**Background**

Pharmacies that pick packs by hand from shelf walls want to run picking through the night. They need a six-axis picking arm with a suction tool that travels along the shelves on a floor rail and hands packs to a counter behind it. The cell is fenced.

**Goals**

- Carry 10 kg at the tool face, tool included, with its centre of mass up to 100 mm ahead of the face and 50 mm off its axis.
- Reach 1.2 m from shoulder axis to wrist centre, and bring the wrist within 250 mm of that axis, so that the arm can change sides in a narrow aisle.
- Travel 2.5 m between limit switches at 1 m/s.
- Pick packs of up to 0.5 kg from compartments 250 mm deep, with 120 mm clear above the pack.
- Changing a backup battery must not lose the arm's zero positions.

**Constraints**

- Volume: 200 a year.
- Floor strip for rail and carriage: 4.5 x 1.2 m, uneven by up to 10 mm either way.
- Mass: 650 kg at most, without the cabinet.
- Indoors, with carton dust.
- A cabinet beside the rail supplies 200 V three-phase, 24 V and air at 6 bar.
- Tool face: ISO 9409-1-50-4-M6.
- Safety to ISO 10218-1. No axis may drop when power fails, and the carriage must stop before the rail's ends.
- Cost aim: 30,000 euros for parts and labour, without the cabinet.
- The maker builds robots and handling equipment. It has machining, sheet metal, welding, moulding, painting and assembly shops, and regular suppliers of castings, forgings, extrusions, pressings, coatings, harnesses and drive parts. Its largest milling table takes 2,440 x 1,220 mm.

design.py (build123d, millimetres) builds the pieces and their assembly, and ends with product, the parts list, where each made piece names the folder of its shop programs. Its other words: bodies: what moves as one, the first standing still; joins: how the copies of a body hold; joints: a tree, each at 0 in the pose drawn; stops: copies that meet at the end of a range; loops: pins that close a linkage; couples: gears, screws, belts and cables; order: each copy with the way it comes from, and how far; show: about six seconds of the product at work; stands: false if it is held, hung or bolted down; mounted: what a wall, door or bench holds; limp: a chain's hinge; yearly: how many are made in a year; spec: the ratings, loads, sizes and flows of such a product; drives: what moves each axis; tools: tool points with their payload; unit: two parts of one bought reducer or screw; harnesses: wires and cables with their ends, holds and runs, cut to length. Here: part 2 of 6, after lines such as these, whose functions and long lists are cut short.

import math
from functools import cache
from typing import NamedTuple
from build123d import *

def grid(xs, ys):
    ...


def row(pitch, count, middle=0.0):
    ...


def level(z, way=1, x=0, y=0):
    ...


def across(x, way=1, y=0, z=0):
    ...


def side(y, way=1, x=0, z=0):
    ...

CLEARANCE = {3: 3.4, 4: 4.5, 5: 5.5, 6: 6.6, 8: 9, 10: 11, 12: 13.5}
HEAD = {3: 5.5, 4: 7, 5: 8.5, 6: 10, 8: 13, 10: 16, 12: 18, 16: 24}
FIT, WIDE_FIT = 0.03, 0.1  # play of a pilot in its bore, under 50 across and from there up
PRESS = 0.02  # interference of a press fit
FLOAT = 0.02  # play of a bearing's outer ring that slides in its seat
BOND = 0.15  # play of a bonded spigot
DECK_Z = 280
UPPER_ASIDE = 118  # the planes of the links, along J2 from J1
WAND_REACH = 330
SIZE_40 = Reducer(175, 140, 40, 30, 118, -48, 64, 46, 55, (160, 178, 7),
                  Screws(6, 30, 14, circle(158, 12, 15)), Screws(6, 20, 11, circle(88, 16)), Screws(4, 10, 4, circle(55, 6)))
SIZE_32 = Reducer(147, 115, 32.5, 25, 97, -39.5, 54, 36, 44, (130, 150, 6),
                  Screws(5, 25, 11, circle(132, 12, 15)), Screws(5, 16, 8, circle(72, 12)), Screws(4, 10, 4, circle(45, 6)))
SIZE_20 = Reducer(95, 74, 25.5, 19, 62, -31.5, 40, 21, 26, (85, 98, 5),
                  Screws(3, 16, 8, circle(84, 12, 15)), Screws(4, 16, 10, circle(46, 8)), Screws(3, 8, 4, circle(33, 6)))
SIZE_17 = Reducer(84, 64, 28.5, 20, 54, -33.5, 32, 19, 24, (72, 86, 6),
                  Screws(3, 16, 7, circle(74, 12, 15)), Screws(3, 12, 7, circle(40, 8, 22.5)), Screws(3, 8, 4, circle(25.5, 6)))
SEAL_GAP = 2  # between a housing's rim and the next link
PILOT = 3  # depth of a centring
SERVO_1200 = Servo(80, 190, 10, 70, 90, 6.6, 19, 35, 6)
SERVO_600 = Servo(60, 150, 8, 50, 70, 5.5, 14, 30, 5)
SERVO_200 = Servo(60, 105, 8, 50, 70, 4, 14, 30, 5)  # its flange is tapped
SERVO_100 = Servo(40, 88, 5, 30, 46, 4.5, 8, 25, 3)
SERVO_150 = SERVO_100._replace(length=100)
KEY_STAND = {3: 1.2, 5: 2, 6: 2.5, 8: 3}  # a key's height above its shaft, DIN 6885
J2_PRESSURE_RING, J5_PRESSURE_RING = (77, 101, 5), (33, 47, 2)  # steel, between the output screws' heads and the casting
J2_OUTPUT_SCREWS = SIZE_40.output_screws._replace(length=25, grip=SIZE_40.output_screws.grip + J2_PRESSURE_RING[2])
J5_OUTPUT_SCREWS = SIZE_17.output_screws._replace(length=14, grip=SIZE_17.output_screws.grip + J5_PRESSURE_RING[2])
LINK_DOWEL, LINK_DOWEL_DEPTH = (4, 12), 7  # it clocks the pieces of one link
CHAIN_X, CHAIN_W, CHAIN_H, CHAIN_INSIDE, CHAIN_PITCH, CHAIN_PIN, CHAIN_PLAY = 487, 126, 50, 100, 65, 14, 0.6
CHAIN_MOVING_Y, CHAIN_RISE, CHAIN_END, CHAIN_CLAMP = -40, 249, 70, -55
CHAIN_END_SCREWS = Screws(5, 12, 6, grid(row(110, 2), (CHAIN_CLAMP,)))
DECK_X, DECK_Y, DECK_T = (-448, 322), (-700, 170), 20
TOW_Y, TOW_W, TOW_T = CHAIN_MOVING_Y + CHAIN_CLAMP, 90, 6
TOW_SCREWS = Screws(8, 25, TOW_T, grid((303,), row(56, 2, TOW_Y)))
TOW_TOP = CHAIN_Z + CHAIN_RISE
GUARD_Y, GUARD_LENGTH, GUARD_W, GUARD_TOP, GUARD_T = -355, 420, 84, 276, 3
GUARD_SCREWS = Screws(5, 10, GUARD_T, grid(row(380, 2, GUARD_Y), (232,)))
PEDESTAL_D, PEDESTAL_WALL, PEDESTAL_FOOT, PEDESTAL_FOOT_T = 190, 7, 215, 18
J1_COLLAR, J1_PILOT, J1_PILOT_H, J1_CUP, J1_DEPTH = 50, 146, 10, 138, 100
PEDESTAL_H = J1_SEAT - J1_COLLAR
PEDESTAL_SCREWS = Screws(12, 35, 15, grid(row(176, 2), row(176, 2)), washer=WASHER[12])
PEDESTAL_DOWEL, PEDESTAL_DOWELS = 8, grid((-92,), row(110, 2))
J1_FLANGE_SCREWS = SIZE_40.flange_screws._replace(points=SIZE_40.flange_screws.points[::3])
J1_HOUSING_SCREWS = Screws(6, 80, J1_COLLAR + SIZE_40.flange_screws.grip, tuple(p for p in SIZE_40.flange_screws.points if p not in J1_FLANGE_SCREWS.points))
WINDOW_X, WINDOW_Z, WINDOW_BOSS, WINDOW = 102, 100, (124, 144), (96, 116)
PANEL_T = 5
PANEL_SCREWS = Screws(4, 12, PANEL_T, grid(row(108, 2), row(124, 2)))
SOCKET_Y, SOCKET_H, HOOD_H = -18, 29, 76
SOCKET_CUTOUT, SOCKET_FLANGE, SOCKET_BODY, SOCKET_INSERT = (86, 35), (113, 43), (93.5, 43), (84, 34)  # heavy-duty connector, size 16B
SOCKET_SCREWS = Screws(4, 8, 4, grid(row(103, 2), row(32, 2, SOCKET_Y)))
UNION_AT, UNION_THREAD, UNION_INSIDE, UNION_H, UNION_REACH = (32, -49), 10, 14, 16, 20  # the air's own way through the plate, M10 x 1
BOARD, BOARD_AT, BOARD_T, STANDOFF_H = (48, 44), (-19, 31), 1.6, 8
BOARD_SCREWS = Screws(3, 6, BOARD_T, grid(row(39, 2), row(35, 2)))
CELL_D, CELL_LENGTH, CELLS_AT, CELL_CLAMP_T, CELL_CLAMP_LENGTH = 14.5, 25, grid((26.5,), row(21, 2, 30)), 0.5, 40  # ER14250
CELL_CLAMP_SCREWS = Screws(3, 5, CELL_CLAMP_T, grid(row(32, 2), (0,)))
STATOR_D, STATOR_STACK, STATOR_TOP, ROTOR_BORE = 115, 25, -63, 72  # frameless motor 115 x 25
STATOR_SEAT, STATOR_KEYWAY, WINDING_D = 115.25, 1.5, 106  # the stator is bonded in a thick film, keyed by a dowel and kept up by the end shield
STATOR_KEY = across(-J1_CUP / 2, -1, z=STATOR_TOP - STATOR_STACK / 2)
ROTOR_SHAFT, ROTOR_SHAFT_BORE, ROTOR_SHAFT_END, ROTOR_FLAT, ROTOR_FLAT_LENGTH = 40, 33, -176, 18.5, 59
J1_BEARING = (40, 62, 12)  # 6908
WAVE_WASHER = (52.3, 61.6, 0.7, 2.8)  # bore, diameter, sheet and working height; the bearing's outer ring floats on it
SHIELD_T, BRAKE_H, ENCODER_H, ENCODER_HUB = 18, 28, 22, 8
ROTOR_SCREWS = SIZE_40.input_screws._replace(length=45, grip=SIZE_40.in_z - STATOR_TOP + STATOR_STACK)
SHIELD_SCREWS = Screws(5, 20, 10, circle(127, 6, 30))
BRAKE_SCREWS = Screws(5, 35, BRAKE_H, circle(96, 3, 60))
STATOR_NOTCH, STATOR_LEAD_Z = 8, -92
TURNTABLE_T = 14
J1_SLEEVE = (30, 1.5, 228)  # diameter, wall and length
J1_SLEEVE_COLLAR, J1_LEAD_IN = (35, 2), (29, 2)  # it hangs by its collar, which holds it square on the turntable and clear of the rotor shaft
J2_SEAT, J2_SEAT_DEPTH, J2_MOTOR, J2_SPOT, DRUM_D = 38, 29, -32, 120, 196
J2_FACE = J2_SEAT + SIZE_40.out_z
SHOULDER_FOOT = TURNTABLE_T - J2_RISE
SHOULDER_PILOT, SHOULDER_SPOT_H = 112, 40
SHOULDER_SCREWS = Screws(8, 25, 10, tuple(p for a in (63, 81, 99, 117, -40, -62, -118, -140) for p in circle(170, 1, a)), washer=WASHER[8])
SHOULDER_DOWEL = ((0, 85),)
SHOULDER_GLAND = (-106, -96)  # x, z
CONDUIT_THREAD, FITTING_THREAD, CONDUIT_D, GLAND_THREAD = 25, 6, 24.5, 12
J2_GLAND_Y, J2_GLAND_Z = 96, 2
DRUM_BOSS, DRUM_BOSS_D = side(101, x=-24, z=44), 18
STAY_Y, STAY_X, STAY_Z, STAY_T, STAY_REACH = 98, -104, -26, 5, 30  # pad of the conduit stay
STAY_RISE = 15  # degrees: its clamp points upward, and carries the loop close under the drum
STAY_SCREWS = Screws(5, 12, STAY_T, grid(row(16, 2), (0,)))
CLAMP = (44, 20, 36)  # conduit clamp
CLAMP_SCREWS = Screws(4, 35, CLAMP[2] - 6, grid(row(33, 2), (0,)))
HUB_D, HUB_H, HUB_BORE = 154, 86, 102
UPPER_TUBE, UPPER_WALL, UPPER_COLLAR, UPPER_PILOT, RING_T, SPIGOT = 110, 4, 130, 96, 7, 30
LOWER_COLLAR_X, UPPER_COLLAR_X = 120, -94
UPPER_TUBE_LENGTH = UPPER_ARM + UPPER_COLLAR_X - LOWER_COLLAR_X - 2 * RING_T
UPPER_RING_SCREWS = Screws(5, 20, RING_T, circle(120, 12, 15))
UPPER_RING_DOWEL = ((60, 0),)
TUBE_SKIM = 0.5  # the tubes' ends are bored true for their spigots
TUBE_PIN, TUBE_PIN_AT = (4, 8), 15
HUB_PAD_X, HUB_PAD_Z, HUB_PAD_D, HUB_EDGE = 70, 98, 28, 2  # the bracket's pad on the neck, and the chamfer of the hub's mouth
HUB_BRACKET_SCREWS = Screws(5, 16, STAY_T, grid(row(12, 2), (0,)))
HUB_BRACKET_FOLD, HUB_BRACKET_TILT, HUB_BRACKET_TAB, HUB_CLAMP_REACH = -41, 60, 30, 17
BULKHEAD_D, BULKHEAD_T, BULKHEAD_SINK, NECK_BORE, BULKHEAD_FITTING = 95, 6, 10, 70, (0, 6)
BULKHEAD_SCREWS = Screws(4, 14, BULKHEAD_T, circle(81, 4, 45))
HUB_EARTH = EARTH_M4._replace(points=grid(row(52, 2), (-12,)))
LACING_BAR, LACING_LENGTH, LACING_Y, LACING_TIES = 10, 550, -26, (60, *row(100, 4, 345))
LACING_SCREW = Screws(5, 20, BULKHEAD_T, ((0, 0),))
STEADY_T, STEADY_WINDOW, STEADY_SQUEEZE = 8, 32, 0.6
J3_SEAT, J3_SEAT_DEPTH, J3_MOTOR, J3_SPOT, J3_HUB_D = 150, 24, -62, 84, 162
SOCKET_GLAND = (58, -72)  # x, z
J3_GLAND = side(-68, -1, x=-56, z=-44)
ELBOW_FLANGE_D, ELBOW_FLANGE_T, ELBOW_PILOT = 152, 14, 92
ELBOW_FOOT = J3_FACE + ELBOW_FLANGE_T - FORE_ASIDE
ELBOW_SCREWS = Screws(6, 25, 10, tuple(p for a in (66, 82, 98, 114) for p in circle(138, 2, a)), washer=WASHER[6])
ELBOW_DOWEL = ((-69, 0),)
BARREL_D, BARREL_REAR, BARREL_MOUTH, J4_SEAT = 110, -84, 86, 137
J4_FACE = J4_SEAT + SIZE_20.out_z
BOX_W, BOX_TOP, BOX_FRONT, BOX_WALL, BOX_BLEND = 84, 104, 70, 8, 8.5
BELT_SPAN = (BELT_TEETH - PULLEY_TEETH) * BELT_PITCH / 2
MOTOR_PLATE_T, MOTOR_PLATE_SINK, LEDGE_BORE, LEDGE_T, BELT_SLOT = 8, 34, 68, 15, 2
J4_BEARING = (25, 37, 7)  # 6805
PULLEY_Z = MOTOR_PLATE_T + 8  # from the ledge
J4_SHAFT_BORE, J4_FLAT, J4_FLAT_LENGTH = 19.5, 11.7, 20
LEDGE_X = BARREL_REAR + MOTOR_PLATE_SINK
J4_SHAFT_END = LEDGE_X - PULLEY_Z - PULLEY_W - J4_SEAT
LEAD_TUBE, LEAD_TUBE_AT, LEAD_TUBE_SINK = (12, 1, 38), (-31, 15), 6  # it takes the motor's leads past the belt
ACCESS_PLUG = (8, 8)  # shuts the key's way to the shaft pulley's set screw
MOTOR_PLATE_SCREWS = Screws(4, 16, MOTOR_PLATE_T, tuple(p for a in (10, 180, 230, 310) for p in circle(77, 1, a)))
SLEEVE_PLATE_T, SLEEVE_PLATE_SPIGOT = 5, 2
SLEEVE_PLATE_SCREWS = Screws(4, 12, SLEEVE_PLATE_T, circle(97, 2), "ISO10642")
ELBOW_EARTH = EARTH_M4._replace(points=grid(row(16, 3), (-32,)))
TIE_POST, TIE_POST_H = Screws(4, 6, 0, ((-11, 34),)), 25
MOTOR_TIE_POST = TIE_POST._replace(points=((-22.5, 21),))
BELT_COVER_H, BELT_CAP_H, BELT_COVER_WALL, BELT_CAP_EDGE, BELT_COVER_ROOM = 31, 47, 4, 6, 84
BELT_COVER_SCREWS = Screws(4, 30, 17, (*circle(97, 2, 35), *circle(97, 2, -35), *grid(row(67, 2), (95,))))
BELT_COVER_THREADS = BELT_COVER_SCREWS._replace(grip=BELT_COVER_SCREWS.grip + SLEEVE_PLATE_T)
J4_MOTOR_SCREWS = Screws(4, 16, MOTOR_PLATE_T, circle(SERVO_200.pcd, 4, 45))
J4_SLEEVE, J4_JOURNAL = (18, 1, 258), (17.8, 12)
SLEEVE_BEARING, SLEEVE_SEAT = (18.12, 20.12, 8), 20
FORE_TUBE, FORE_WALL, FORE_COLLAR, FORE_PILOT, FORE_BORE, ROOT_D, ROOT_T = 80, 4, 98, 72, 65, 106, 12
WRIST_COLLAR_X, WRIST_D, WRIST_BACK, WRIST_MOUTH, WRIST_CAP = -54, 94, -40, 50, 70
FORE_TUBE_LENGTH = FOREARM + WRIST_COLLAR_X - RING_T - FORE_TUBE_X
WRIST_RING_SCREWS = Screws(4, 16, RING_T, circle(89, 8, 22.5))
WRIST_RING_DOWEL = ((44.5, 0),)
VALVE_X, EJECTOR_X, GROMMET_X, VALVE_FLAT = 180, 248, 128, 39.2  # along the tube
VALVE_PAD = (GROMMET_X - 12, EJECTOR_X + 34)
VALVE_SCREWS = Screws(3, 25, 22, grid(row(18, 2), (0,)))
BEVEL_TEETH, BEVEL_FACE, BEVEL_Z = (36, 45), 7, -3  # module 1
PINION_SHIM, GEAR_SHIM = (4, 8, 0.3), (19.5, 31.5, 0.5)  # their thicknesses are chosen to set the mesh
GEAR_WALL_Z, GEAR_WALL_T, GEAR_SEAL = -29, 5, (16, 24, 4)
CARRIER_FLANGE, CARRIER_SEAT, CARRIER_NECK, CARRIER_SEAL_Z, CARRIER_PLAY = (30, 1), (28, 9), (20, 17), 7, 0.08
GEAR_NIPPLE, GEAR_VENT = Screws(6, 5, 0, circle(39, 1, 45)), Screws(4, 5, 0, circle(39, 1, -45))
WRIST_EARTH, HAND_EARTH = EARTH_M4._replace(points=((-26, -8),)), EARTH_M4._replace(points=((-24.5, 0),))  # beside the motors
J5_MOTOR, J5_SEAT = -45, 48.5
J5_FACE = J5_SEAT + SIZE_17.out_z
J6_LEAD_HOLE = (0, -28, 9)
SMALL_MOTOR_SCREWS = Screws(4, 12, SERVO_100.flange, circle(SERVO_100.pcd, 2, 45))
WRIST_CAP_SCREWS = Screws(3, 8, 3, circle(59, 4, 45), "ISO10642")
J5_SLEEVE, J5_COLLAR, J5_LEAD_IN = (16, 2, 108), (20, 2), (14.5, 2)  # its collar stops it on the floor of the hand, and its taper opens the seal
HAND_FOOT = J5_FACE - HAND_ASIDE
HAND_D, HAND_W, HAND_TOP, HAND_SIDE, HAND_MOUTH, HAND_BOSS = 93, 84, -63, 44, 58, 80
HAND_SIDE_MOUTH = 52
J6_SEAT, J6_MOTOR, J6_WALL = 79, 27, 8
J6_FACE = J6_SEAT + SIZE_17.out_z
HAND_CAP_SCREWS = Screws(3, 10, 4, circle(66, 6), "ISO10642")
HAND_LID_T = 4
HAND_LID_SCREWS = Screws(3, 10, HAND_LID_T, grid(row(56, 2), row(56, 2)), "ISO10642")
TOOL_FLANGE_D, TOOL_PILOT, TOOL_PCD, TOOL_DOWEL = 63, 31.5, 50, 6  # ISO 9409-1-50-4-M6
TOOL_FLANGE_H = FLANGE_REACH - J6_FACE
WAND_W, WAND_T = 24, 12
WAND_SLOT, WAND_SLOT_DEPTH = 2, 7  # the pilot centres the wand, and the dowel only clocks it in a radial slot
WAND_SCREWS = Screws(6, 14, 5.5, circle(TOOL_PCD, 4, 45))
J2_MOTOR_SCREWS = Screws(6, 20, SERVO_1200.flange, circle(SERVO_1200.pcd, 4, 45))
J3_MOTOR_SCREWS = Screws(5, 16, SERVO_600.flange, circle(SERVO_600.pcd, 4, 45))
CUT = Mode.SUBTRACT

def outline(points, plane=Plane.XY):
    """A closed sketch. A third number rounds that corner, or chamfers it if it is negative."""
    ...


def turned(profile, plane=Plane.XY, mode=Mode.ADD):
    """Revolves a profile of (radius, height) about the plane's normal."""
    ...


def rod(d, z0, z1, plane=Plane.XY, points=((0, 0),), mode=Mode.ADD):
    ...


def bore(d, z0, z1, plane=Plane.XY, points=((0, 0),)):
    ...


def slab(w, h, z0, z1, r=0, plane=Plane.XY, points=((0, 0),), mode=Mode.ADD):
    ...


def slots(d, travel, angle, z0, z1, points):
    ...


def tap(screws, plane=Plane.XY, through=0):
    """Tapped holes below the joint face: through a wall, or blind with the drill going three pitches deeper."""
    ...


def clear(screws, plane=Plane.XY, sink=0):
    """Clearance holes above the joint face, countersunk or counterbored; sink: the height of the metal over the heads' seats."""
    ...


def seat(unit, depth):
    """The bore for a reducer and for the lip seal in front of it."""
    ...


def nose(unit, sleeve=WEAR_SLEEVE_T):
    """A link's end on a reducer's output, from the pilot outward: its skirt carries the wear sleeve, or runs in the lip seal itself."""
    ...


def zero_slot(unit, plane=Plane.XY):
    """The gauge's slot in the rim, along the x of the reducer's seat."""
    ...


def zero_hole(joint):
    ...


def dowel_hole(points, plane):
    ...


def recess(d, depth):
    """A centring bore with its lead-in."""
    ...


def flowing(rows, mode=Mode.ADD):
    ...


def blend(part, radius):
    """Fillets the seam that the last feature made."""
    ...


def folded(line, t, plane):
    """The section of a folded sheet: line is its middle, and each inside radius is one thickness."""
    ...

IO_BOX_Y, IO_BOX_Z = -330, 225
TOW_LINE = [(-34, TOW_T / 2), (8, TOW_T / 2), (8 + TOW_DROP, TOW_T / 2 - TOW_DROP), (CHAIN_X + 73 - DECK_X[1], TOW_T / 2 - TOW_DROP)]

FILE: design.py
def make_tow_bracket():
    with BuildPart() as bracket:
        extrude(folded(TOW_LINE, TOW_T, side(0, -1)), amount=TOW_W / 2, both=True)
        clear(TOW_SCREWS, level(0, x=-DECK_X[1], y=-TOW_Y))
        tap(CHAIN_END_SCREWS, level(TOW_TOP - DECK_Z, x=CHAIN_X - DECK_X[1], y=CHAIN_MOVING_Y - TOW_Y), through=TOW_T)
    return bracket.part


GUARD_LINE = [(GUARD_T / 2, -54), (GUARD_T / 2, -GUARD_T / 2), (GUARD_W, -GUARD_T / 2), (GUARD_W, -30)]


def make_cable_guard():
    with BuildPart() as guard:
        extrude(folded(GUARD_LINE, GUARD_T, side(0, -1)), amount=GUARD_LENGTH / 2, both=True)
        clear(GUARD_SCREWS, across(0, y=-GUARD_Y, z=-GUARD_TOP))
        slab(160, 60, 0, GUARD_T, 5, across(0, y=IO_BOX_Y - GUARD_Y, z=IO_BOX_Z - GUARD_TOP), mode=CUT)  # room for the I/O box
    return guard.part


# ---------------------------------------------------------------- castings of the arm
# Each is parted at y = 0. Its skin is the pattern's shape, its room the core's, which runs out into the prints.

PRINT = 25


@cache
def pedestal_skin():
    r, half, slope = PEDESTAL_D / 2, PEDESTAL_FOOT / 2, math.tan(math.radians(1.2))
    with BuildPart() as skin:
        edge = half * (1 - slope)
        extrude(outline([(half, 0), (edge, half, 14), (-edge, half, 14), (-half, 0), (-edge, -half, 14), (edge, -half, 14)]), amount=PEDESTAL_FOOT_T + 3)
        extrude(outline([(-half - 1, PEDESTAL_FOOT_T), (0, PEDESTAL_FOOT_T + 2.5), (half + 1, PEDESTAL_FOOT_T), (half + 1, 30), (-half - 1, 30)], across(0)),
                amount=half + 1, both=True, mode=CUT)
        turned([(0, 10), (r + 7, 10), (r + 7, PEDESTAL_FOOT_T + 3), (r, PEDESTAL_FOOT_T + 5, 6), (r, PEDESTAL_H), (0, PEDESTAL_H)])
        w, h = WINDOW_BOSS[0] / 2, WINDOW_BOSS[1] / 2
        extrude(outline([(0, -h - 2), (w, -h, 10), (w, h, 10), (0, h + 2), (-w, h, 10), (-w, -h, 10)], across(WINDOW_X, z=WINDOW_Z)), amount=-50)
        blend(skin, 3)
    return skin.part


@cache
def pedestal_room():
    r, top = PEDESTAL_D / 2 - PEDESTAL_WALL, J1_PILOT / 2 - 3
    with BuildPart() as room:
        turned([(0, -PRINT), (r - 2, -PRINT), (r - 2, 20), (r, 30), (r, PEDESTAL_H - 34, 8), (top, PEDESTAL_H - 22, 3), (top, PEDESTAL_H + PRINT), (0, PEDESTAL_H + PRINT)])
        w, h = WINDOW[0] / 2, WINDOW[1] / 2
        extrude(outline([(0, -h - 2), (w, -h, 10), (w, h, 10), (0, h + 2), (-w, h, 10), (-w, -h, 10)], across(WINDOW_X + PRINT, z=WINDOW_Z)), amount=-70)
    return room.part


def make_pedestal():
    with BuildPart() as pedestal:
        add(pedestal_skin())
        add(pedestal_room(), mode=CUT)
        turned(recess(J1_PILOT, 30), level(PEDESTAL_H), CUT)
        tap(J1_HOUSING_SCREWS, level(PEDESTAL_H))
        clear(PEDESTAL_SCREWS, sink=8)
        bore(PEDESTAL_DOWEL, 0, 12, points=PEDESTAL_DOWELS)
        tap(PANEL_SCREWS, across(WINDOW_X, z=WINDOW_Z))
    return pedestal.part


@cache
def shoulder_skin():
    r, foot, rim = DRUM_D / 2, PEDESTAL_D / 2, J2_FACE - SEAL_GAP
    with BuildPart() as skin:
        flowing([(SHOULDER_FOOT + 8, 92, -92, 92, 2), (-116, 92, -78, 74, 2.3), (-98, 93, -58, 60, 2.8), (-70, 94, -38, 56, 3.4), (-10, 93, -20, 54, 4)])
        turned([(0, J2_MOTOR), (62, J2_MOTOR), (r, J2_MOTOR + 2, 26), (r, rim - 12, 20), (r - 5, rim), (0, rim)])
        blend(skin, 8)
        turned([(0, 0), (foot, 0), (foot, 12, 4), (0, 16)], across(SHOULDER_FOOT))
        rod(42, SHOULDER_GLAND[1], -30, points=((SHOULDER_GLAND[0], 0),))
        turned([(0, 0), (15, 0), (18, -30), (0, -30)], side(STAY_Y, x=STAY_X, z=STAY_Z))
        turned([(0, 0), (DRUM_BOSS_D / 2, 0, 2), (DRUM_BOSS_D / 2 + 2, -14), (0, -14)], DRUM_BOSS)
    return skin.part


@cache
def shoulder_room():
    r, mouth, motor = DRUM_D / 2 - 8, SIZE_40.body / 2 - 3, SERVO_1200.pilot / 2 - 3
    with BuildPart() as room:
        flowing([(-122, 68, -60, 60, 2), (-108, 78, -56, 54, 2.4), (-94, 82, -46, 50, 2.8), (-70, 84, -29, 46, 3.2), (-30, 80, -16, 42, 3.4)])
        turned([(0, J2_SEAT - 27), (r + 1, J2_SEAT - 26, 4), (r + 1, J2_FACE), (0, J2_FACE)], mode=CUT)
        turned([(0, J2_MOTOR - PRINT), (motor, J2_MOTOR - PRINT), (motor, J2_MOTOR + 10), (r, J2_MOTOR + 11, 18), (r, J2_SEAT - 25, 5), (mouth, J2_SEAT - 24),
                (mouth, J2_SEAT + 3), (r - 5, J2_SEAT + 4, 3), (r - 5, J2_FACE + PRINT), (0, J2_FACE + PRINT)])
        rod(SHOULDER_PILOT - 6, -PRINT, 18, across(SHOULDER_FOOT))
    return room.part


def make_shoulder():
    with BuildPart() as shoulder:
        add(shoulder_skin())
        add(shoulder_room(), mode=CUT)
        turned(seat(SIZE_40, J2_SEAT_DEPTH), level(J2_SEAT), CUT)
        zero_slot(SIZE_40, level(J2_SEAT).rotated((0, 0, 90)))
        tap(SIZE_40.flange_screws, level(J2_SEAT))
        bore(J2_SPOT, 0, 14, level(J2_MOTOR, -1))
        turned(recess(SERVO_1200.pilot, 12), level(J2_MOTOR, -1), CUT)
        tap(J2_MOTOR_SCREWS, level(J2_MOTOR, -1), through=12)
        turned(recess(SHOULDER_PILOT, PILOT + 1), across(SHOULDER_FOOT, -1), CUT)
        clear(SHOULDER_SCREWS, across(SHOULDER_FOOT), sink=SHOULDER_SPOT_H)
        dowel_hole(SHOULDER_DOWEL, across(SHOULDER_FOOT))
        bore(CONDUIT_THREAD, SHOULDER_GLAND[1], SHOULDER_GLAND[1] + 14, points=((SHOULDER_GLAND[0], 0),))
        bore(CONDUIT_THREAD - 1.5, SHOULDER_GLAND[1], -38, points=((SHOULDER_GLAND[0], 0),))
        bore(20, 0, 4, side(J2_GLAND_Y, z=J2_GLAND_Z))
        bore(GLAND_THREAD, -10, 0, side(J2_GLAND_Y, z=J2_GLAND_Z))
        tap(STAY_SCREWS, side(STAY_Y, x=STAY_X, z=STAY_Z))
    return shoulder.part


LOWER_COLLAR = across(LOWER_COLLAR_X, z=UPPER_ASIDE - J2_FACE)
UPPER_COLLAR_FACE = across(UPPER_COLLAR_X, -1, z=UPPER_ASIDE - J3_SEAT)
HUB_PAD, BULKHEAD_SEAT = level(HUB_PAD_Z, x=HUB_PAD_X), LOWER_COLLAR.offset(-BULKHEAD_SINK)


@cache
def lower_socket_skin():
    r, collar = HUB_D / 2, UPPER_COLLAR / 2
    with BuildPart() as skin:
        flowing([(10, 70, 6, 76, 3.2), (45, 66, 3, 84, 3), (78, 62, 1, 98, 2.5), (108, 63, -2, 112, 2.05)])
        turned([(0, 0), (r + 3, 0), (r, 8, 20), (r, HUB_H - 1, 20), (HUB_BORE / 2, HUB_H), (0, HUB_H + 2)])
        turned([(0, 0), (collar, 0), (collar, -19, 3), (0, -27)], LOWER_COLLAR)
        turned([(0, 0), (HUB_PAD_D / 2, 0), (HUB_PAD_D / 2, -16), (0, -16)], HUB_PAD)
    return skin.part


@cache
def lower_socket_room():
    r, neck, ledge = UPPER_PILOT / 2 - 3, NECK_BORE / 2, 2.5 - BULKHEAD_SINK
    with BuildPart() as room:
        flowing([(20, 42, 18, 68, 3), (50, 52, 14, 76, 2.8), (78, 53, 9, 89, 2.4), (96, 53, 7.5, 96.5, 2.2)])
        turned([(0, SIZE_40.output_screws.grip + 3), (HUB_BORE / 2 - 3, SIZE_40.output_screws.grip + 3), (HUB_D / 2 - 8, 15, 8), (HUB_D / 2 - 8, HUB_H - 10, 12),
                (HUB_BORE / 2 - 3, HUB_H - 9), (HUB_BORE / 2 - 3, HUB_H + PRINT), (0, HUB_H + PRINT)])
        turned([(0, PRINT), (r, PRINT), (r, ledge, 2), (neck, ledge), (neck, -26), (0, -26)], LOWER_COLLAR)
    return room.part


HUB_HOLLOW = [(0, HUB_H + 3), (HUB_BORE / 2 + HUB_EDGE + 3, HUB_H + 3), (HUB_BORE / 2, HUB_H - HUB_EDGE), (HUB_BORE / 2, SIZE_40.output_screws.grip), (0, SIZE_40.output_screws.grip)]


def make_lower_socket():
    with BuildPart() as socket:
        add(lower_socket_skin())
        add(lower_socket_room(), mode=CUT)
        turned(nose(SIZE_40))
        turned(HUB_HOLLOW, mode=CUT)
        clear(SIZE_40.output_screws)
        bore(HUB_PAD_D + 2, 0, 10, HUB_PAD)
        tap(HUB_BRACKET_SCREWS, HUB_PAD, through=20)
        turned(recess(UPPER_PILOT, BULKHEAD_SINK), LOWER_COLLAR, CUT)
        tap(BULKHEAD_SCREWS, BULKHEAD_SEAT)
        tap(UPPER_RING_SCREWS, LOWER_COLLAR)
        dowel_hole(UPPER_RING_DOWEL, LOWER_COLLAR)
        zero_hole("J2")
    return socket.part


@cache
def upper_socket_skin():
    r, collar, rim = J3_HUB_D / 2, UPPER_COLLAR / 2, SIZE_32.out_z - SEAL_GAP
    with BuildPart() as skin:
        flowing([(-82, 62, 22, -94, 2.1), (-60, 63, 16, -82, 2.3), (-36, 62, 12, -58, 2.6), (-8, 54, 8, -44, 2.8)])
        turned([(0, J3_MOTOR), (44, J3_MOTOR), (68, J3_MOTOR + 2, 16), (r, -16, 30), (r, rim - 5, 6), (r - 2, rim), (0, rim)])
        blend(skin, 2)
        turned([(0, 0), (collar, 0), (collar, -20, 3), (0, -22.5)], UPPER_COLLAR_FACE)
        turned([(0, 0), (20, 0), (20, 60), (0, 60)], level(SOCKET_GLAND[1], x=SOCKET_GLAND[0]))
        turned([(0, 0), (11, 0), (13, -16), (0, -16)], J3_GLAND)
    return skin.part


@cache
def upper_socket_room():
    mouth, motor, r = SIZE_32.body / 2 - 3, SERVO_600.pilot / 2 - 3, UPPER_PILOT / 2 - 3
    guard = [(29, J3_MOTOR + 8, 3), (30, -SIZE_32.depth - 2), (34.5, -SIZE_32.depth - 2), (35.5, J3_MOTOR + 8, 3)]  # a collar keeps the wires off the hub
    with BuildPart() as room:
        flowing([(-92, 40, -74, -14, 2), (-76, 49, -79, -19, 2.4), (-60, 53, -73, -21, 2.8), (-39, 50, -50, -23, 3)])
        turned([(0, J3_MOTOR - PRINT), (motor, J3_MOTOR - PRINT), (motor, J3_MOTOR + 8), *guard, (63, J3_MOTOR + 9, 10), (72, -22, 4), (mouth, -21), (mouth, 3),
                (71, 4, 3), (71, SIZE_32.out_z + PRINT), (0, SIZE_32.out_z + PRINT)])
        turned([(0, PRINT), (r, PRINT), (r, -8, 3), (r - 16, -16), (0, -18)], UPPER_COLLAR_FACE)
    return room.part


def make_upper_socket():
    gland = level(SOCKET_GLAND[1], -1, x=SOCKET_GLAND[0])
    with BuildPart() as socket:
        add(upper_socket_skin())
        add(upper_socket_room(), mode=CUT)
        turned(seat(SIZE_32, J3_SEAT_DEPTH), mode=CUT)
        zero_slot(SIZE_32)
        tap(SIZE_32.flange_screws)
        bore(J3_HUB_D + 1, 0, 15, level(SIZE_32.out_z - SEAL_GAP))
        bore(J3_SPOT, 0, 15, level(J3_MOTOR, -1))
        turned(recess(SERVO_600.pilot, 10), level(J3_MOTOR, -1), CUT)
        tap(J3_MOTOR_SCREWS, level(J3_MOTOR, -1))
        turned(recess(UPPER_PILOT, PILOT + 1), UPPER_COLLAR_FACE, CUT)
        tap(UPPER_RING_SCREWS, UPPER_COLLAR_FACE)
        dowel_hole(UPPER_RING_DOWEL, UPPER_COLLAR_FACE)
        bore(CONDUIT_THREAD, -12, 0, gland)
        bore(CONDUIT_THREAD - 1.5, -47, 0, gland)
        bore(GLAND_THREAD, -22, 0, J3_GLAND)
    return socket.part


BARREL_BACK, LEDGE = across(BARREL_REAR, -1), across(LEDGE_X, -1)
ACCESS = side(-BARREL_D / 2, -1, x=LEDGE_X - (MOTOR_PLATE_T + 1 + PULLEY_Z) / 2)


def box_section(inset, corner, plane):
    w, top = BOX_W / 2 - inset, BOX_TOP - inset
    return outline([(-w, 10), (w, 10), (w, top, corner), (0, top + 1), (-w, top, corner)], plane)


@cache
def elbow_skin():
    r, boss, rim = BARREL_D / 2, ELBOW_FLANGE_D / 2, J4_FACE - SEAL_GAP
    with BuildPart() as skin:
        extrude(box_section(0, 12, across(BARREL_REAR)), amount=BOX_FRONT - 16 - BARREL_REAR)
        loft([box_section(inset, 12, across(BOX_FRONT - back)) for back, inset in ((16, 0), (8, 1.8), (2.5, 6), (0, 11))])
        extrude(outline([(BOX_FRONT, 0), (BOX_FRONT - 1.5, BOX_W / 2), (BOX_FRONT + 2, BOX_W), (BOX_FRONT + 2, -BOX_W), (BOX_FRONT - 1.5, -BOX_W / 2)]),
                amount=BOX_TOP + 2, mode=CUT)
        turned([(0, BARREL_REAR), (r, BARREL_REAR), (r, 88, 20), (r - 4, 102, 12), (r - 1, 112, 12), (r - 1, rim), (0, rim)], across(0))
        blend(skin, BOX_BLEND)
        turned([(0, 0), (boss, 0), (boss, 12, 3), (58, 14, 10), (44, 56), (0, 56)], level(ELBOW_FOOT))
        blend(skin, 5)
    return skin.part


@cache
def elbow_room():
    r, mouth, rear = BARREL_D / 2 - 6, SIZE_20.body / 2 - 3, BARREL_MOUTH / 2 - 2.5
    with BuildPart() as room:
        extrude(box_section(BOX_WALL, 16, across(BARREL_REAR - PRINT)), amount=BOX_FRONT - 10 - BARREL_REAR + PRINT)
        turned([(0, BARREL_REAR - PRINT), (rear, BARREL_REAR - PRINT), (rear, LEDGE_X - 2.5), (LEDGE_BORE / 2, LEDGE_X - 2.5), (LEDGE_BORE / 2, LEDGE_X + LEDGE_T, 3),
                (r, LEDGE_X + LEDGE_T + 1, 4), (r, 86), (r - 5, 102), (r - 5, J4_SEAT - 16),
                (mouth, J4_SEAT - 13), (mouth, J4_SEAT + 3), (45, J4_SEAT + 4, 2.5), (45, J4_FACE + PRINT), (0, J4_FACE + PRINT)], across(0))
        turned([(0, -PRINT), (ELBOW_PILOT / 2 - 3, -PRINT), (ELBOW_PILOT / 2 - 3, 30), (36, 54), (0, 54)], level(ELBOW_FOOT))
    return room.part


def make_elbow_housing():
    with BuildPart() as elbow:
        add(elbow_skin())
        add(elbow_room(), mode=CUT)
        turned(seat(SIZE_20, 16), across(J4_SEAT), CUT)
        zero_slot(SIZE_20, across(J4_SEAT))
        tap(SIZE_20.flange_screws, across(J4_SEAT))
        turned(recess(ELBOW_PILOT, PILOT + 1), level(ELBOW_FOOT, -1), CUT)
        clear(ELBOW_SCREWS, level(ELBOW_FOOT), sink=20)
        dowel_hole(ELBOW_DOWEL, level(ELBOW_FOOT))
        turned(recess(BARREL_MOUTH, MOTOR_PLATE_SINK), BARREL_BACK, CUT)
        tap(MOTOR_PLATE_SCREWS, LEDGE)
        bore(ACCESS_PLUG[0], -15, 0, ACCESS)
        tap(SLEEVE_PLATE_SCREWS, BARREL_BACK)
        tap(BELT_COVER_THREADS, BARREL_BACK)
    return elbow.part


WRIST_COLLAR = across(WRIST_COLLAR_X, -1)
J5_MOTOR_FACE, GEAR_WALL = across(J5_MOTOR, -1, z=BEVEL_Z), level(GEAR_WALL_Z, -1)


@cache
def wrist_skin():
    r, collar, rim = WRIST_D / 2, FORE_COLLAR / 2, J5_FACE - SEAL_GAP
    with BuildPart() as skin:
        turned([(0, WRIST_BACK), (WRIST_CAP / 2, WRIST_BACK), (r - 2, WRIST_BACK + 12, 24), (r - 2, 24, 30), (r, 38, 30), (r, rim), (0, rim)])
        turned([(0, 0), (collar, 0), (collar, -13, 2), (42, -17, 5), (36, -50), (0, -50)], WRIST_COLLAR)
    return skin.part


@cache
def wrist_room():
    r, mouth, back = WRIST_D / 2 - 9, SIZE_17.body / 2 - 2.5, WRIST_MOUTH / 2 - 2.5
    neck, floor = CARRIER_SEAT[0] / 2 - 2.5, GEAR_WALL_Z + GEAR_WALL_T
    with BuildPart() as room:
        turned([(0, WRIST_BACK - PRINT), (back, WRIST_BACK - PRINT), (back, GEAR_WALL_Z - 2.5, 2.5), (neck, GEAR_WALL_Z - 2.5), (neck, floor), (r, floor, 8), (r, J5_SEAT - 15, 4),
                (mouth, J5_SEAT - 13), (mouth, J5_SEAT + 2.5), (40, J5_SEAT + 3, 2.5), (40, J5_FACE + PRINT), (0, J5_FACE + PRINT)])
    return room.part

def make_wrist_housing():
    with BuildPart() as wrist:
        add(wrist_skin())
        add(wrist_room(), mode=CUT)
        turned(seat(SIZE_17, 15), level(J5_SEAT), CUT)
        zero_slot(SIZE_17, level(J5_SEAT).rotated((0, 0, 90)))
        tap(SIZE_17.flange_screws, level(J5_SEAT))
        turned(recess(FORE_PILOT, J5_MOTOR - WRIST_COLLAR_X), WRIST_COLLAR, CUT)
        tap(WRIST_RING_SCREWS, WRIST_COLLAR)
        dowel_hole(WRIST_RING_DOWEL, WRIST_COLLAR)
        turned(recess(SERVO_150.pilot, 14), J5_MOTOR_FACE, CUT)
        tap(WRIST_EARTH, J5_MOTOR_FACE)
        tap(SMALL_MOTOR_SCREWS, J5_MOTOR_FACE, through=14)
        bore(J6_LEAD_HOLE[2], -26, 0, J5_MOTOR_FACE, (J6_LEAD_HOLE[:2],))
        bore(WRIST_CAP + 1, 0, 10, level(WRIST_BACK, -1))
        turned(recess(WRIST_MOUTH, GEAR_WALL_Z - WRIST_BACK), level(WRIST_BACK, -1), CUT)
        turned(recess(CARRIER_SEAT[0], GEAR_WALL_T), GEAR_WALL, CUT)
        tap(GEAR_NIPPLE, GEAR_WALL, through=GEAR_WALL_T)
        tap(GEAR_VENT, GEAR_WALL, through=GEAR_WALL_T)
        tap(WRIST_CAP_SCREWS, level(WRIST_BACK, -1))
    return wrist.part


@cache
def hand_skin():
    r, w, rim = HAND_D / 2, HAND_W / 2, J6_FACE - SEAL_GAP
    with BuildPart() as skin:
        flowing([(x, half, -half, half, n) for x, half, n in ((HAND_TOP, w, 4), (-20, w, 4), (20, w + 0.5, 3.8), (60, r - 1.5, 2.9), (rim, r, 2.6))])
        rod(HAND_BOSS, HAND_FOOT, HAND_SIDE)
        blend(skin, 1.5)
    return skin.part


@cache
def hand_room():
    w, mouth, opening = HAND_W / 2 - 6, SIZE_17.body / 2 - 2.5, HAND_MOUTH / 2 - 2.5
    with BuildPart() as room:
        flowing([(HAND_TOP + 12, w, -w, w, 4), (J6_MOTOR - 2.5, w, -w, w, 4)])
        turned([(0, HAND_TOP - PRINT), (opening, HAND_TOP - PRINT), (opening, HAND_TOP + 14), (12.5, HAND_TOP + 14), (12.5, J6_MOTOR + 10), (mouth, J6_MOTOR + 11, 2.5),
                (mouth, J6_SEAT + 2.5), (40, J6_SEAT + 3, 2.5), (40, J6_FACE + PRINT), (0, J6_FACE + PRINT)], across(0))
        rod(46, HAND_FOOT + 10, HAND_SIDE + PRINT)
    return room.part


def make_hand_housing():
    with BuildPart() as hand:
        add(hand_skin())
        add(hand_room(), mode=CUT)
        turned(nose(SIZE_17), level(HAND_FOOT))
        clear(SIZE_17.output_screws, level(HAND_FOOT))
        turned(recess(J5_SLEEVE[0] + 0.1, SIZE_17.output_screws.grip), level(HAND_FOOT + SIZE_17.output_screws.grip), CUT)
        turned(recess(HAND_SIDE_MOUTH, HAND_SIDE - HAND_FOOT - SIZE_17.output_screws.grip), level(HAND_SIDE), CUT)
        tap(HAND_CAP_SCREWS, level(HAND_SIDE))
        turned(seat(SIZE_17, J6_SEAT - J6_MOTOR - J6_WALL), across(J6_SEAT), CUT)
        zero_slot(SIZE_17, across(J6_SEAT))
        zero_hole("J5")
        tap(SIZE_17.flange_screws, across(J6_SEAT))
        turned(recess(HAND_MOUTH, J6_MOTOR - HAND_TOP), across(HAND_TOP, -1), CUT)
        bore(SERVO_100.pilot, -J6_WALL - 1, 0, across(J6_MOTOR, -1))
        tap(SMALL_MOTOR_SCREWS, across(J6_MOTOR, -1), through=J6_WALL)
        tap(HAND_EARTH, across(J6_MOTOR, -1), through=J6_WALL + 3)
        tap(HAND_LID_SCREWS, across(HAND_TOP, -1))
    return hand.part


# ---------------------------------------------------------------- turned, milled and folded pieces of the arm

def spigot(d, z0, z1):
    """The side of a pilot from its shoulder z0 to its chamfered end z1."""
    r = (d - (FIT if d < 50 else WIDE_FIT)) / 2
    return [(r, z0), (r, z1, -0.5)]


def make_j1_housing():
    rim, stator, step = SIZE_40.out_z - SEAL_GAP, STATOR_SEAT / 2, -J1_COLLAR - J1_PILOT_H
    with BuildPart() as housing:
        turned([(0, rim), (PEDESTAL_D / 2, rim, -0.5), (PEDESTAL_D / 2, -J1_COLLAR), *spigot(J1_PILOT, -J1_COLLAR, step), (J1_CUP / 2, step), (J1_CUP / 2, -J1_DEPTH, -0.5),
                (stator, -J1_DEPTH, -0.5), (stator, STATOR_TOP), (STATOR_D / 2 - 2, STATOR_TOP), (STATOR_D / 2 - 2, 0), (0, 0)])
        turned(seat(SIZE_40, SIZE_40.depth + 2), mode=CUT)
        zero_slot(SIZE_40)
        tap(J1_FLANGE_SCREWS)
        clear(J1_HOUSING_SCREWS, level(-J1_COLLAR))
        tap(SHIELD_SCREWS, level(-J1_DEPTH, -1))
        bore(LINK_DOWEL[0], -LINK_DOWEL[1], 0, STATOR_KEY)
        slab(20, STATOR_NOTCH, -J1_DEPTH, STATOR_LEAD_Z + 3.5, points=((stator + 5, 0),), mode=CUT)  # for the stator's leads
    return housing.part


SHIELD_SPIGOT = J1_DEPTH + STATOR_TOP - STATOR_STACK - 0.2


def make_j1_end_shield():
    race, floor, lip, winding = (J1_BEARING[1] + FLOAT) / 2, 1 + J1_BEARING[2] + WAVE_WASHER[3], 26, WINDING_D / 2 + 2
    with BuildPart() as shield:
        turned([(race, -PILOT, -0.5), (race, floor), (lip, floor), (lip, SHIELD_T), (56, SHIELD_T, -0.5), (56, SHIELD_SCREWS.grip), (J1_CUP / 2, SHIELD_SCREWS.grip, -0.5),
                (J1_CUP / 2, 0), *spigot(STATOR_SEAT, 0, -SHIELD_SPIGOT), (winding, -SHIELD_SPIGOT), (winding, -PILOT)])
        slab(10, STATOR_NOTCH, -SHIELD_SPIGOT, -PILOT, points=((winding, 0),), mode=CUT)
        clear(SHIELD_SCREWS)
        tap(BRAKE_SCREWS, level(SHIELD_T))
    return shield.part


def make_j1_rotor_shaft():
    top, low, shoulder, end = STATOR_TOP - SIZE_40.in_z, -ROTOR_SCREWS.grip, -J1_DEPTH - 1 - SIZE_40.in_z, ROTOR_SHAFT_END - SIZE_40.in_z
    r, seat_end = ROTOR_SHAFT / 2, shoulder - J1_BEARING[2] - 1
    with BuildPart() as shaft:
        turned([(ROTOR_SHAFT_BORE / 2, 0), (SIZE_40.in_d / 2, 0), (SIZE_40.in_d / 2, PILOT, -0.5), (ROTOR_BORE / 2 + 2, PILOT, -0.5), (ROTOR_BORE / 2 + 2, top),
                *spigot(ROTOR_BORE, top, low), (r + 2.5, low), (r + 2.5, shoulder), (r + 0.005, shoulder), (r + 0.005, seat_end), (r - 0.5, seat_end - 1),
                (r - 0.5, end, -0.5), (ROTOR_SHAFT_BORE / 2, end)])
        clear(ROTOR_SCREWS, level(0, -1))
        slab(10, 30, end, end + ROTOR_FLAT_LENGTH, points=((ROTOR_FLAT + 5, 0),), mode=CUT)  # drives brake and encoder
    return shaft.part


def make_turntable():
    with BuildPart() as table:
        turned([(0, 0), *nose(SIZE_40), (PEDESTAL_D / 2, 0, -0.5), (PEDESTAL_D / 2, TURNTABLE_T), *spigot(SHOULDER_PILOT, TURNTABLE_T, TURNTABLE_T + PILOT), (0, TURNTABLE_T + PILOT)])
        turned(recess(J1_SLEEVE[0] + 0.1, TURNTABLE_T + PILOT), level(TURNTABLE_T + PILOT), CUT)
        clear(SIZE_40.output_screws, sink=8)
        tap(SHOULDER_SCREWS, level(TURNTABLE_T), through=TURNTABLE_T)
        dowel_hole(SHOULDER_DOWEL, level(TURNTABLE_T))
        zero_hole("J1")
    return table.part


def make_elbow_flange():
    with BuildPart() as flange:
        turned([(0, 0), *nose(SIZE_32), (ELBOW_FLANGE_D / 2, 0, -0.5), (ELBOW_FLANGE_D / 2, ELBOW_FLANGE_T),
                *spigot(ELBOW_PILOT, ELBOW_FLANGE_T, ELBOW_FLANGE_T + PILOT), (0, ELBOW_FLANGE_T + PILOT)])
        clear(SIZE_32.output_screws, sink=10)
        tap(ELBOW_SCREWS, level(ELBOW_FLANGE_T), through=ELBOW_FLANGE_T)
        dowel_hole(ELBOW_DOWEL, level(ELBOW_FLANGE_T))
        zero_hole("J3")
    return flange.part


def drilled_ring(size, screws):
    with BuildPart() as ring:
        add(make_ring(*size))
        clear(screws)
    return ring.part


def make_j2_pressure_ring():
    return drilled_ring(J2_PRESSURE_RING, J2_OUTPUT_SCREWS)


def make_j5_pressure_ring():
    return drilled_ring(J5_PRESSURE_RING, J5_OUTPUT_SCREWS)


def make_gear_shim():
    return drilled_ring(GEAR_SHIM, SIZE_17.input_screws)


def sleeve(d, wall, length):
    with BuildPart() as tube:
        rod(d, -length, 0)
        bore(d - 2 * wall, -length, 0)
    return tube.part


def collared_sleeve(size, collar_size, lead_in, edge=0):
    (d, wall, length), (collar, t), (tip, taper) = size, collar_size, lead_in
    rim = (collar / 2, 0, -edge) if edge else (collar / 2, 0)
    with BuildPart() as tube:
        turned([(d / 2 - wall, 0), rim, (collar / 2, -t), (d / 2, -t), (d / 2, taper - length), (tip / 2, -length), (d / 2 - wall, -length)])
    return tube.part


def make_j1_sleeve():
    return collared_sleeve(J1_SLEEVE, J1_SLEEVE_COLLAR, J1_LEAD_IN, edge=0.5)


def make_lead_tube():
    return sleeve(*LEAD_TUBE)


def make_j4_sleeve():
    (d, _, length), (journal, reach) = J4_SLEEVE, J4_JOURNAL
    with BuildPart() as tube:
        add(sleeve(*J4_SLEEVE))
        turned([(journal / 2, -length), (d, -length), (d, reach + 1 - length), (d / 2, reach + 1 - length), (journal / 2, reach - length)], mode=CUT)
    return tube.part


def make_j5_sleeve():
    return collared_sleeve(J5_SLEEVE, J5_COLLAR, J5_LEAD_IN)


def make_seal_carrier():
    (flange, t), (d, top), (neck, end), inside, cup = CARRIER_FLANGE, CARRIER_SEAT, CARRIER_NECK, (J5_SLEEVE[0] + CARRIER_PLAY) / 2, GEAR_SEAL[1] / 2
    with BuildPart() as carrier:
        turned([(cup, -t, -0.5), (flange / 2, -t), (flange / 2, 0), (d / 2 + PRESS, 0), (d / 2 + PRESS, top, -0.5), (neck / 2, top), (neck / 2, end),
                (inside, end, -1), (inside, CARRIER_SEAL_Z), (cup, CARRIER_SEAL_Z)])
    return carrier.part


def keyway(motor):
    """From the axis to the floor of a hub's keyway."""
    return motor.shaft / 2 + KEY_STAND[motor.key] + 0.3


def motor_hub(unit, motor, face):
    """Joins a keyed motor shaft to a wave generator. face: the motor's flange, from the reducer's seat."""
    screws, low = unit.input_screws, face - unit.in_z
    neck = screws.points[0][0] - HEAD[screws.m] / 2 - 2
    with BuildPart() as hub:
        turned([(motor.shaft / 2, low + 5, -0.5), (neck, low + 5, -0.5), (neck, -screws.grip), (unit.in_d / 2, -screws.grip, -0.3), (unit.in_d / 2, 0),
                *spigot(unit.bore, 0, low + motor.reach + 1), (motor.shaft / 2, low + motor.reach + 1)])
        clear(screws, level(0, -1))
        slab(keyway(motor), motor.key, low, low + motor.reach + 1, points=((keyway(motor) / 2, 0),), mode=CUT)
    return hub.part


def make_j2_hub():
    return motor_hub(SIZE_40, SERVO_1200, J2_MOTOR - J2_SEAT)


def make_j3_hub():
    return motor_hub(SIZE_32, SERVO_600, J3_MOTOR)


def make_j6_hub():
    return motor_hub(SIZE_17, SERVO_100, J6_MOTOR - J6_SEAT)


def tube_spigot(tube, wall, z):
    r = (tube - BOND) / 2 - wall + TUBE_SKIM
    return [(r, z), (r, z + SPIGOT, -1)]


def tube_ring(tube, wall, collar, pilot, inside, screws, dowel):
    with BuildPart() as ring:
        turned([(inside / 2, -PILOT), *spigot(pilot, 0, -PILOT)[::-1], (collar / 2, 0), (collar / 2, RING_T, -0.5), *tube_spigot(tube, wall, RING_T), (inside / 2, RING_T + SPIGOT, -0.5)])
        clear(screws)
        dowel_hole(dowel, Plane.XY)
        bore(TUBE_PIN[0], -tube / 2, tube / 2, across(0, z=RING_T + TUBE_PIN_AT))
    return ring.part


def make_upper_ring():
    return tube_ring(UPPER_TUBE, UPPER_WALL, UPPER_COLLAR, UPPER_PILOT, UPPER_PILOT - 6, UPPER_RING_SCREWS, UPPER_RING_DOWEL)


def make_wrist_ring():
    return tube_ring(FORE_TUBE, FORE_WALL, FORE_COLLAR, FORE_PILOT, FORE_BORE, WRIST_RING_SCREWS, WRIST_RING_DOWEL)


def link_tube(d, wall, length):
    rod(d, 0, length, across(0))
    bore(d - 2 * wall, 0, length, across(0))
    for mouth in (across(0), across(length, -1)):
        bore(d - 2 * (wall - TUBE_SKIM), 0, SPIGOT + 1, mouth)
    for x in (TUBE_PIN_AT, length - TUBE_PIN_AT):
        bore(TUBE_PIN[0], -d / 2, d / 2, side(0, x=x))


def make_upper_tube():
    with BuildPart() as tube:
        link_tube(UPPER_TUBE, UPPER_WALL, UPPER_TUBE_LENGTH)
    return tube.part


def make_forearm_tube():
    with BuildPart() as tube:
        link_tube(FORE_TUBE, FORE_WALL, FORE_TUBE_LENGTH)
        slab(VALVE_PAD[1] - VALVE_PAD[0], 30, VALVE_FLAT, FORE_TUBE, points=((sum(VALVE_PAD) / 2, 0),), mode=CUT)
        for x in (VALVE_X, EJECTOR_X):
            tap(VALVE_SCREWS, level(VALVE_FLAT, x=x), through=FORE_WALL)
        bore(GLAND_THREAD, 0, FORE_TUBE, points=((GROMMET_X, 0),))
    return tube.part


def make_forearm_root():
    floor, inside = SIZE_20.output_screws.grip, J4_SLEEVE[0] / 2 + 0.05
    with BuildPart() as root:
        turned([(inside, 0), *nose(SIZE_20), (ROOT_D / 2, 0, -0.5), (ROOT_D / 2, ROOT_T, 5), *tube_spigot(FORE_TUBE, FORE_WALL, ROOT_T),
                (31, ROOT_T + SPIGOT, -0.5), (31, floor), (inside, floor, -0.5)])
        clear(SIZE_20.output_screws)
        zero_hole("J4")
        bore(TUBE_PIN[0], -FORE_TUBE / 2, FORE_TUBE / 2, across(0, z=ROOT_T + TUBE_PIN_AT))
    return root.part


def make_j4_shaft():
    r, end, shoulder, grip = J4_BEARING[0] / 2, J4_SHAFT_END - SIZE_20.in_z, LEDGE_X - 1 - J4_SEAT - SIZE_20.in_z, SIZE_20.input_screws.grip
    with BuildPart() as shaft:
        turned([(J4_SHAFT_BORE / 2, 0), (SIZE_20.in_d / 2, 0), (SIZE_20.in_d / 2, PILOT, -0.5), (SIZE_20.in_d / 2 + 3, PILOT, -0.5), (SIZE_20.in_d / 2 + 3, -grip),
                (r + 1, -grip), (r + 1, shoulder), (r + 0.005, shoulder), (r + 0.005, end, -0.5), (J4_SHAFT_BORE / 2, end)])
        clear(SIZE_20.input_screws, level(0, -1))
        slab(10, 20, end, end + J4_FLAT_LENGTH, points=((J4_FLAT + 5, 0),), mode=CUT)  # for the pulley's set screw
    return shaft.part


def keyhole(d, inset, corner, plane):
    """The outline of barrel and motor box, seen from the rear."""
    with BuildSketch(plane) as sketch:
        Circle(d / 2)
        add(box_section(inset, corner, Plane.XY))
        fillet([v for v in sketch.vertices() if 10 < v.Y < d / 2], BOX_BLEND)
    return sketch.sketch


def make_motor_plate():
    d, wall, _ = LEAD_TUBE
    with BuildPart() as plate:
        extrude(keyhole(BARREL_MOUTH - WIDE_FIT, BOX_WALL + 2, 13, Plane.XY), amount=MOTOR_PLATE_T)
        turned(recess(J4_BEARING[1] + FLOAT, MOTOR_PLATE_T), level(MOTOR_PLATE_T), CUT)
        slots(SERVO_200.pilot + 0.4, BELT_SLOT, 90, 0, MOTOR_PLATE_T, ((0, BELT_SPAN),))  # the motor slides to tension the belt
        slots(CLEARANCE[4], BELT_SLOT, 90, 0, MOTOR_PLATE_T, [(u, v + BELT_SPAN) for u, v in J4_MOTOR_SCREWS.points])
        bore(d + 0.1, MOTOR_PLATE_T - LEAD_TUBE_SINK, MOTOR_PLATE_T, points=(LEAD_TUBE_AT,))
        turned(recess(d - 2 * wall, MOTOR_PLATE_T), level(0, -1, *LEAD_TUBE_AT), CUT)
        tap(MOTOR_TIE_POST, level(MOTOR_PLATE_T), MOTOR_PLATE_T)
        clear(MOTOR_PLATE_SCREWS)
    return plate.part


def make_sleeve_plate():
    top, through = level(SLEEVE_PLATE_T), SLEEVE_PLATE_T + SLEEVE_PLATE_SPIGOT
    with BuildPart() as plate:
        extrude(keyhole(BARREL_D, 0, 12, Plane.XY), amount=SLEEVE_PLATE_T)
        turned([(0, 0), *spigot(BARREL_MOUTH, 0, -SLEEVE_PLATE_SPIGOT), (0, -SLEEVE_PLATE_SPIGOT)])
        turned(recess(SLEEVE_SEAT, through), top, CUT)
        bore(LEAD_TUBE[0] + 1, -through, 0, top, (LEAD_TUBE_AT,))
        tap(ELBOW_EARTH, top, through)
        tap(TIE_POST, top, through)
        clear(SLEEVE_PLATE_SCREWS)
        clear(BELT_COVER_SCREWS)
    return plate.part


def make_belt_cover():
    with BuildPart() as cover:
        extrude(keyhole(BARREL_D, 0, 12, Plane.XY), amount=BELT_COVER_H)
        turned([(0, BELT_COVER_H), (BARREL_D / 2, BELT_COVER_H), (BARREL_D / 2, BELT_CAP_H, BELT_CAP_EDGE), (0, BELT_CAP_H)])
        extrude(keyhole(BELT_COVER_ROOM, BOX_WALL, 16, Plane.XY), amount=BELT_COVER_H - BELT_COVER_WALL, mode=CUT)
        bore(BELT_COVER_ROOM - 2, 0, BELT_CAP_H - FITTING_THREAD)
        bore(CONDUIT_THREAD, 0, BELT_CAP_H)
        clear(BELT_COVER_SCREWS, sink=BELT_CAP_H)
    return cover.part


def round_cap(d, mouth, height, screws):
    with BuildPart() as cap:
        turned([(0, height), (d / 2, height, 2), (d / 2, 0), *spigot(mouth - 0.1, 0, -2), (0, -2)])
        clear(screws)
    return cap.part


def make_wrist_cap():
    with BuildPart() as cap:
        add(round_cap(WRIST_CAP, WRIST_MOUTH, WRIST_CAP_SCREWS.grip, WRIST_CAP_SCREWS))
        turned(recess(WRIST_MOUTH - 4, 3), level(-2, -1), CUT)  # room for the leads
    return cap.part


def make_hand_cap():
    return round_cap(HAND_BOSS, HAND_SIDE_MOUTH, HAND_CAP_SCREWS.grip, HAND_CAP_SCREWS)


def make_hand_lid():
    with BuildPart() as lid:
        slab(HAND_W - 2, HAND_W - 2, 0, HAND_LID_T, 22)
        fillet(lid.edges().group_by(Axis.Z)[-1], 2)
        clear(HAND_LID_SCREWS)
    return lid.part


def make_tool_flange():
    with BuildPart() as flange:
        turned([(0, 0), *nose(SIZE_17, 0), (TOOL_FLANGE_D / 2, 3), (TOOL_FLANGE_D / 2, TOOL_FLANGE_H, -0.5), (0, TOOL_FLANGE_H)])
        turned(recess(TOOL_PILOT, 6), level(TOOL_FLANGE_H), CUT)
        clear(SIZE_17.output_screws, sink=TOOL_FLANGE_H)
        tap(WAND_SCREWS, level(TOOL_FLANGE_H))
        bore(TOOL_DOWEL, -8, 0, level(TOOL_FLANGE_H, x=TOOL_PCD / 2))
        zero_hole("J6")
    return flange.part


def make_wand():
    with BuildPart() as wand:
        with BuildSketch() as plan:
            Circle(TOOL_FLANGE_D / 2 + 1.5)
            with Locations((WAND_REACH / 2, 0)):
                SlotCenterToCenter(WAND_REACH, WAND_W)
            fillet([v for v in plan.vertices() if 0 < v.X < TOOL_FLANGE_D], 20)
        extrude(amount=WAND_T)
        rod(TOOL_PILOT - FIT, -PILOT, 0)
        clear(WAND_SCREWS, sink=WAND_T)
        slots(TOOL_DOWEL + FIT, WAND_SLOT, 0, 0, WAND_SLOT_DEPTH, ((TOOL_PCD / 2, 0),))
        bore(5, 0, WAND_T, points=((WAND_REACH, 0),))  # M5 from both sides: fitting and cup
    return wand.part

STAY_CLAMP = Plane(Pos(0, -STAY_REACH, STAY_T) * Rot(0, 0, STAY_RISE))


def make_conduit_stay():
    w, h = CLAMP[0] / 2, CLAMP[1] / 2
    corners = [(STAY_CLAMP.from_local_coords((x, y)), r) for x, y, r in ((w, h, 5), (w, -h, 2), (-w, -h, 2), (-w, h, 5))]
    with BuildPart() as stay:
        extrude(outline([(15, 10, 5), *[(p.X, p.Y, r) for p, r in corners], (-15, 10, 5)]), amount=STAY_T)
        clear(STAY_SCREWS)
        tap(CLAMP_SCREWS, STAY_CLAMP, through=STAY_T)
    return stay.part


HUB_TAB = Plane(Pos(HUB_BRACKET_FOLD, 0, STAY_T / 2) * Rot(0, HUB_BRACKET_TILT, 0))
HUB_TAB_END = HUB_TAB.from_local_coords((-HUB_BRACKET_TAB, 0))
HUB_BRACKET_LINE = [(HUB_TAB_END.X, HUB_TAB_END.Z), (HUB_BRACKET_FOLD, STAY_T / 2), (HUB_PAD_D / 2, STAY_T / 2)]
HUB_CLAMP = Plane(HUB_TAB.from_local_coords((-HUB_CLAMP_REACH, 0, -STAY_T / 2)), x_dir=(0, 1, 0), z_dir=-HUB_TAB.z_dir)


def make_hub_bracket():
    r, wide = HUB_PAD_D / 2, CLAMP[0] / 2
    half = [(HUB_BRACKET_FOLD - HUB_BRACKET_TAB, wide), (HUB_BRACKET_FOLD + 8, wide), (0, r)]
    with BuildPart() as bracket:
        with BuildSketch():
            add(outline(half + [(x, -y) for x, y in half[::-1]]))
            Circle(r)
        extrude(amount=HUB_BRACKET_TAB)
        extrude(folded(HUB_BRACKET_LINE, STAY_T, side(0, -1)), amount=wide, both=True, mode=Mode.INTERSECT)
        clear(HUB_BRACKET_SCREWS)
        tap(CLAMP_SCREWS, HUB_CLAMP, through=STAY_T)
    return bracket.part


def make_hub_bulkhead():
    with BuildPart() as bulkhead:
        rod(BULKHEAD_D, 0, BULKHEAD_T)
        bore(CONDUIT_THREAD, 0, BULKHEAD_T, points=(BULKHEAD_FITTING,))
        clear(BULKHEAD_SCREWS)
        clear(LACING_SCREW, level(0, y=LACING_Y))
        tap(HUB_EARTH, level(BULKHEAD_T), through=BULKHEAD_T)
    return bulkhead.part


def make_lacing_bar():
    with BuildPart() as bar:
        slab(LACING_BAR, LACING_BAR, 0, LACING_LENGTH)
        tap(LACING_SCREW, level(0, -1))
    return bar.part


def make_bar_steady():
    with BuildPart() as steady:
        rod(UPPER_PILOT - 6 + STEADY_SQUEEZE, 0, STEADY_T)
        bore(STEADY_WINDOW, 0, STEADY_T)
        slab(LACING_BAR, LACING_BAR, 0, STEADY_T, points=((0, LACING_Y),), mode=CUT)
    return steady.part


# The inside of the connector plate
BOARD_SEAT = Plane((*BOARD_AT, -STANDOFF_H), x_dir=(-1, 0, 0), z_dir=(0, 0, -1))
CELL_SEATS = [level(0, -1, *at) for at in CELLS_AT]


def make_connector_plate():
    with BuildPart() as plate:
        slab(*WINDOW_BOSS, 0, PANEL_T, 10)
        slab(*SOCKET_CUTOUT, 0, PANEL_T, 3, points=((0, SOCKET_Y),), mode=CUT)
        clear(PANEL_SCREWS)
        bore(UNION_THREAD, 0, PANEL_T, points=(UNION_AT,))
        tap(SOCKET_SCREWS, level(PANEL_T), through=PANEL_T)
        for cell_seat in CELL_SEATS:
            tap(CELL_CLAMP_SCREWS, cell_seat, through=PANEL_T)
        tap(BOARD_SCREWS, BOARD_SEAT.offset(-STANDOFF_H), through=PANEL_T)
    return plate.part


CELL_JAW = (CELL_D - 0.6 + CELL_CLAMP_T) / 2  # the jaws spring open round the cell
CELL_CLAMP_LINE = [(way * y, z) for way in (-1, 1) for y, z in ((CELL_JAW, CELL_CLAMP_T / 2), (CELL_JAW, 14.5), (CELL_JAW + 1.5, 18))[::way]]


def make_cell_clamp():
    with BuildPart() as clamp:
        extrude(folded(CELL_CLAMP_LINE, CELL_CLAMP_T, across(0)), amount=CELL_CLAMP_LENGTH / 2, both=True)
        slab(20, 10, 0, 20, points=grid(row(34, 2), row(18, 2)), mode=CUT)  # leaves two tabs for the screws
        clear(CELL_CLAMP_SCREWS)
    return clamp.part
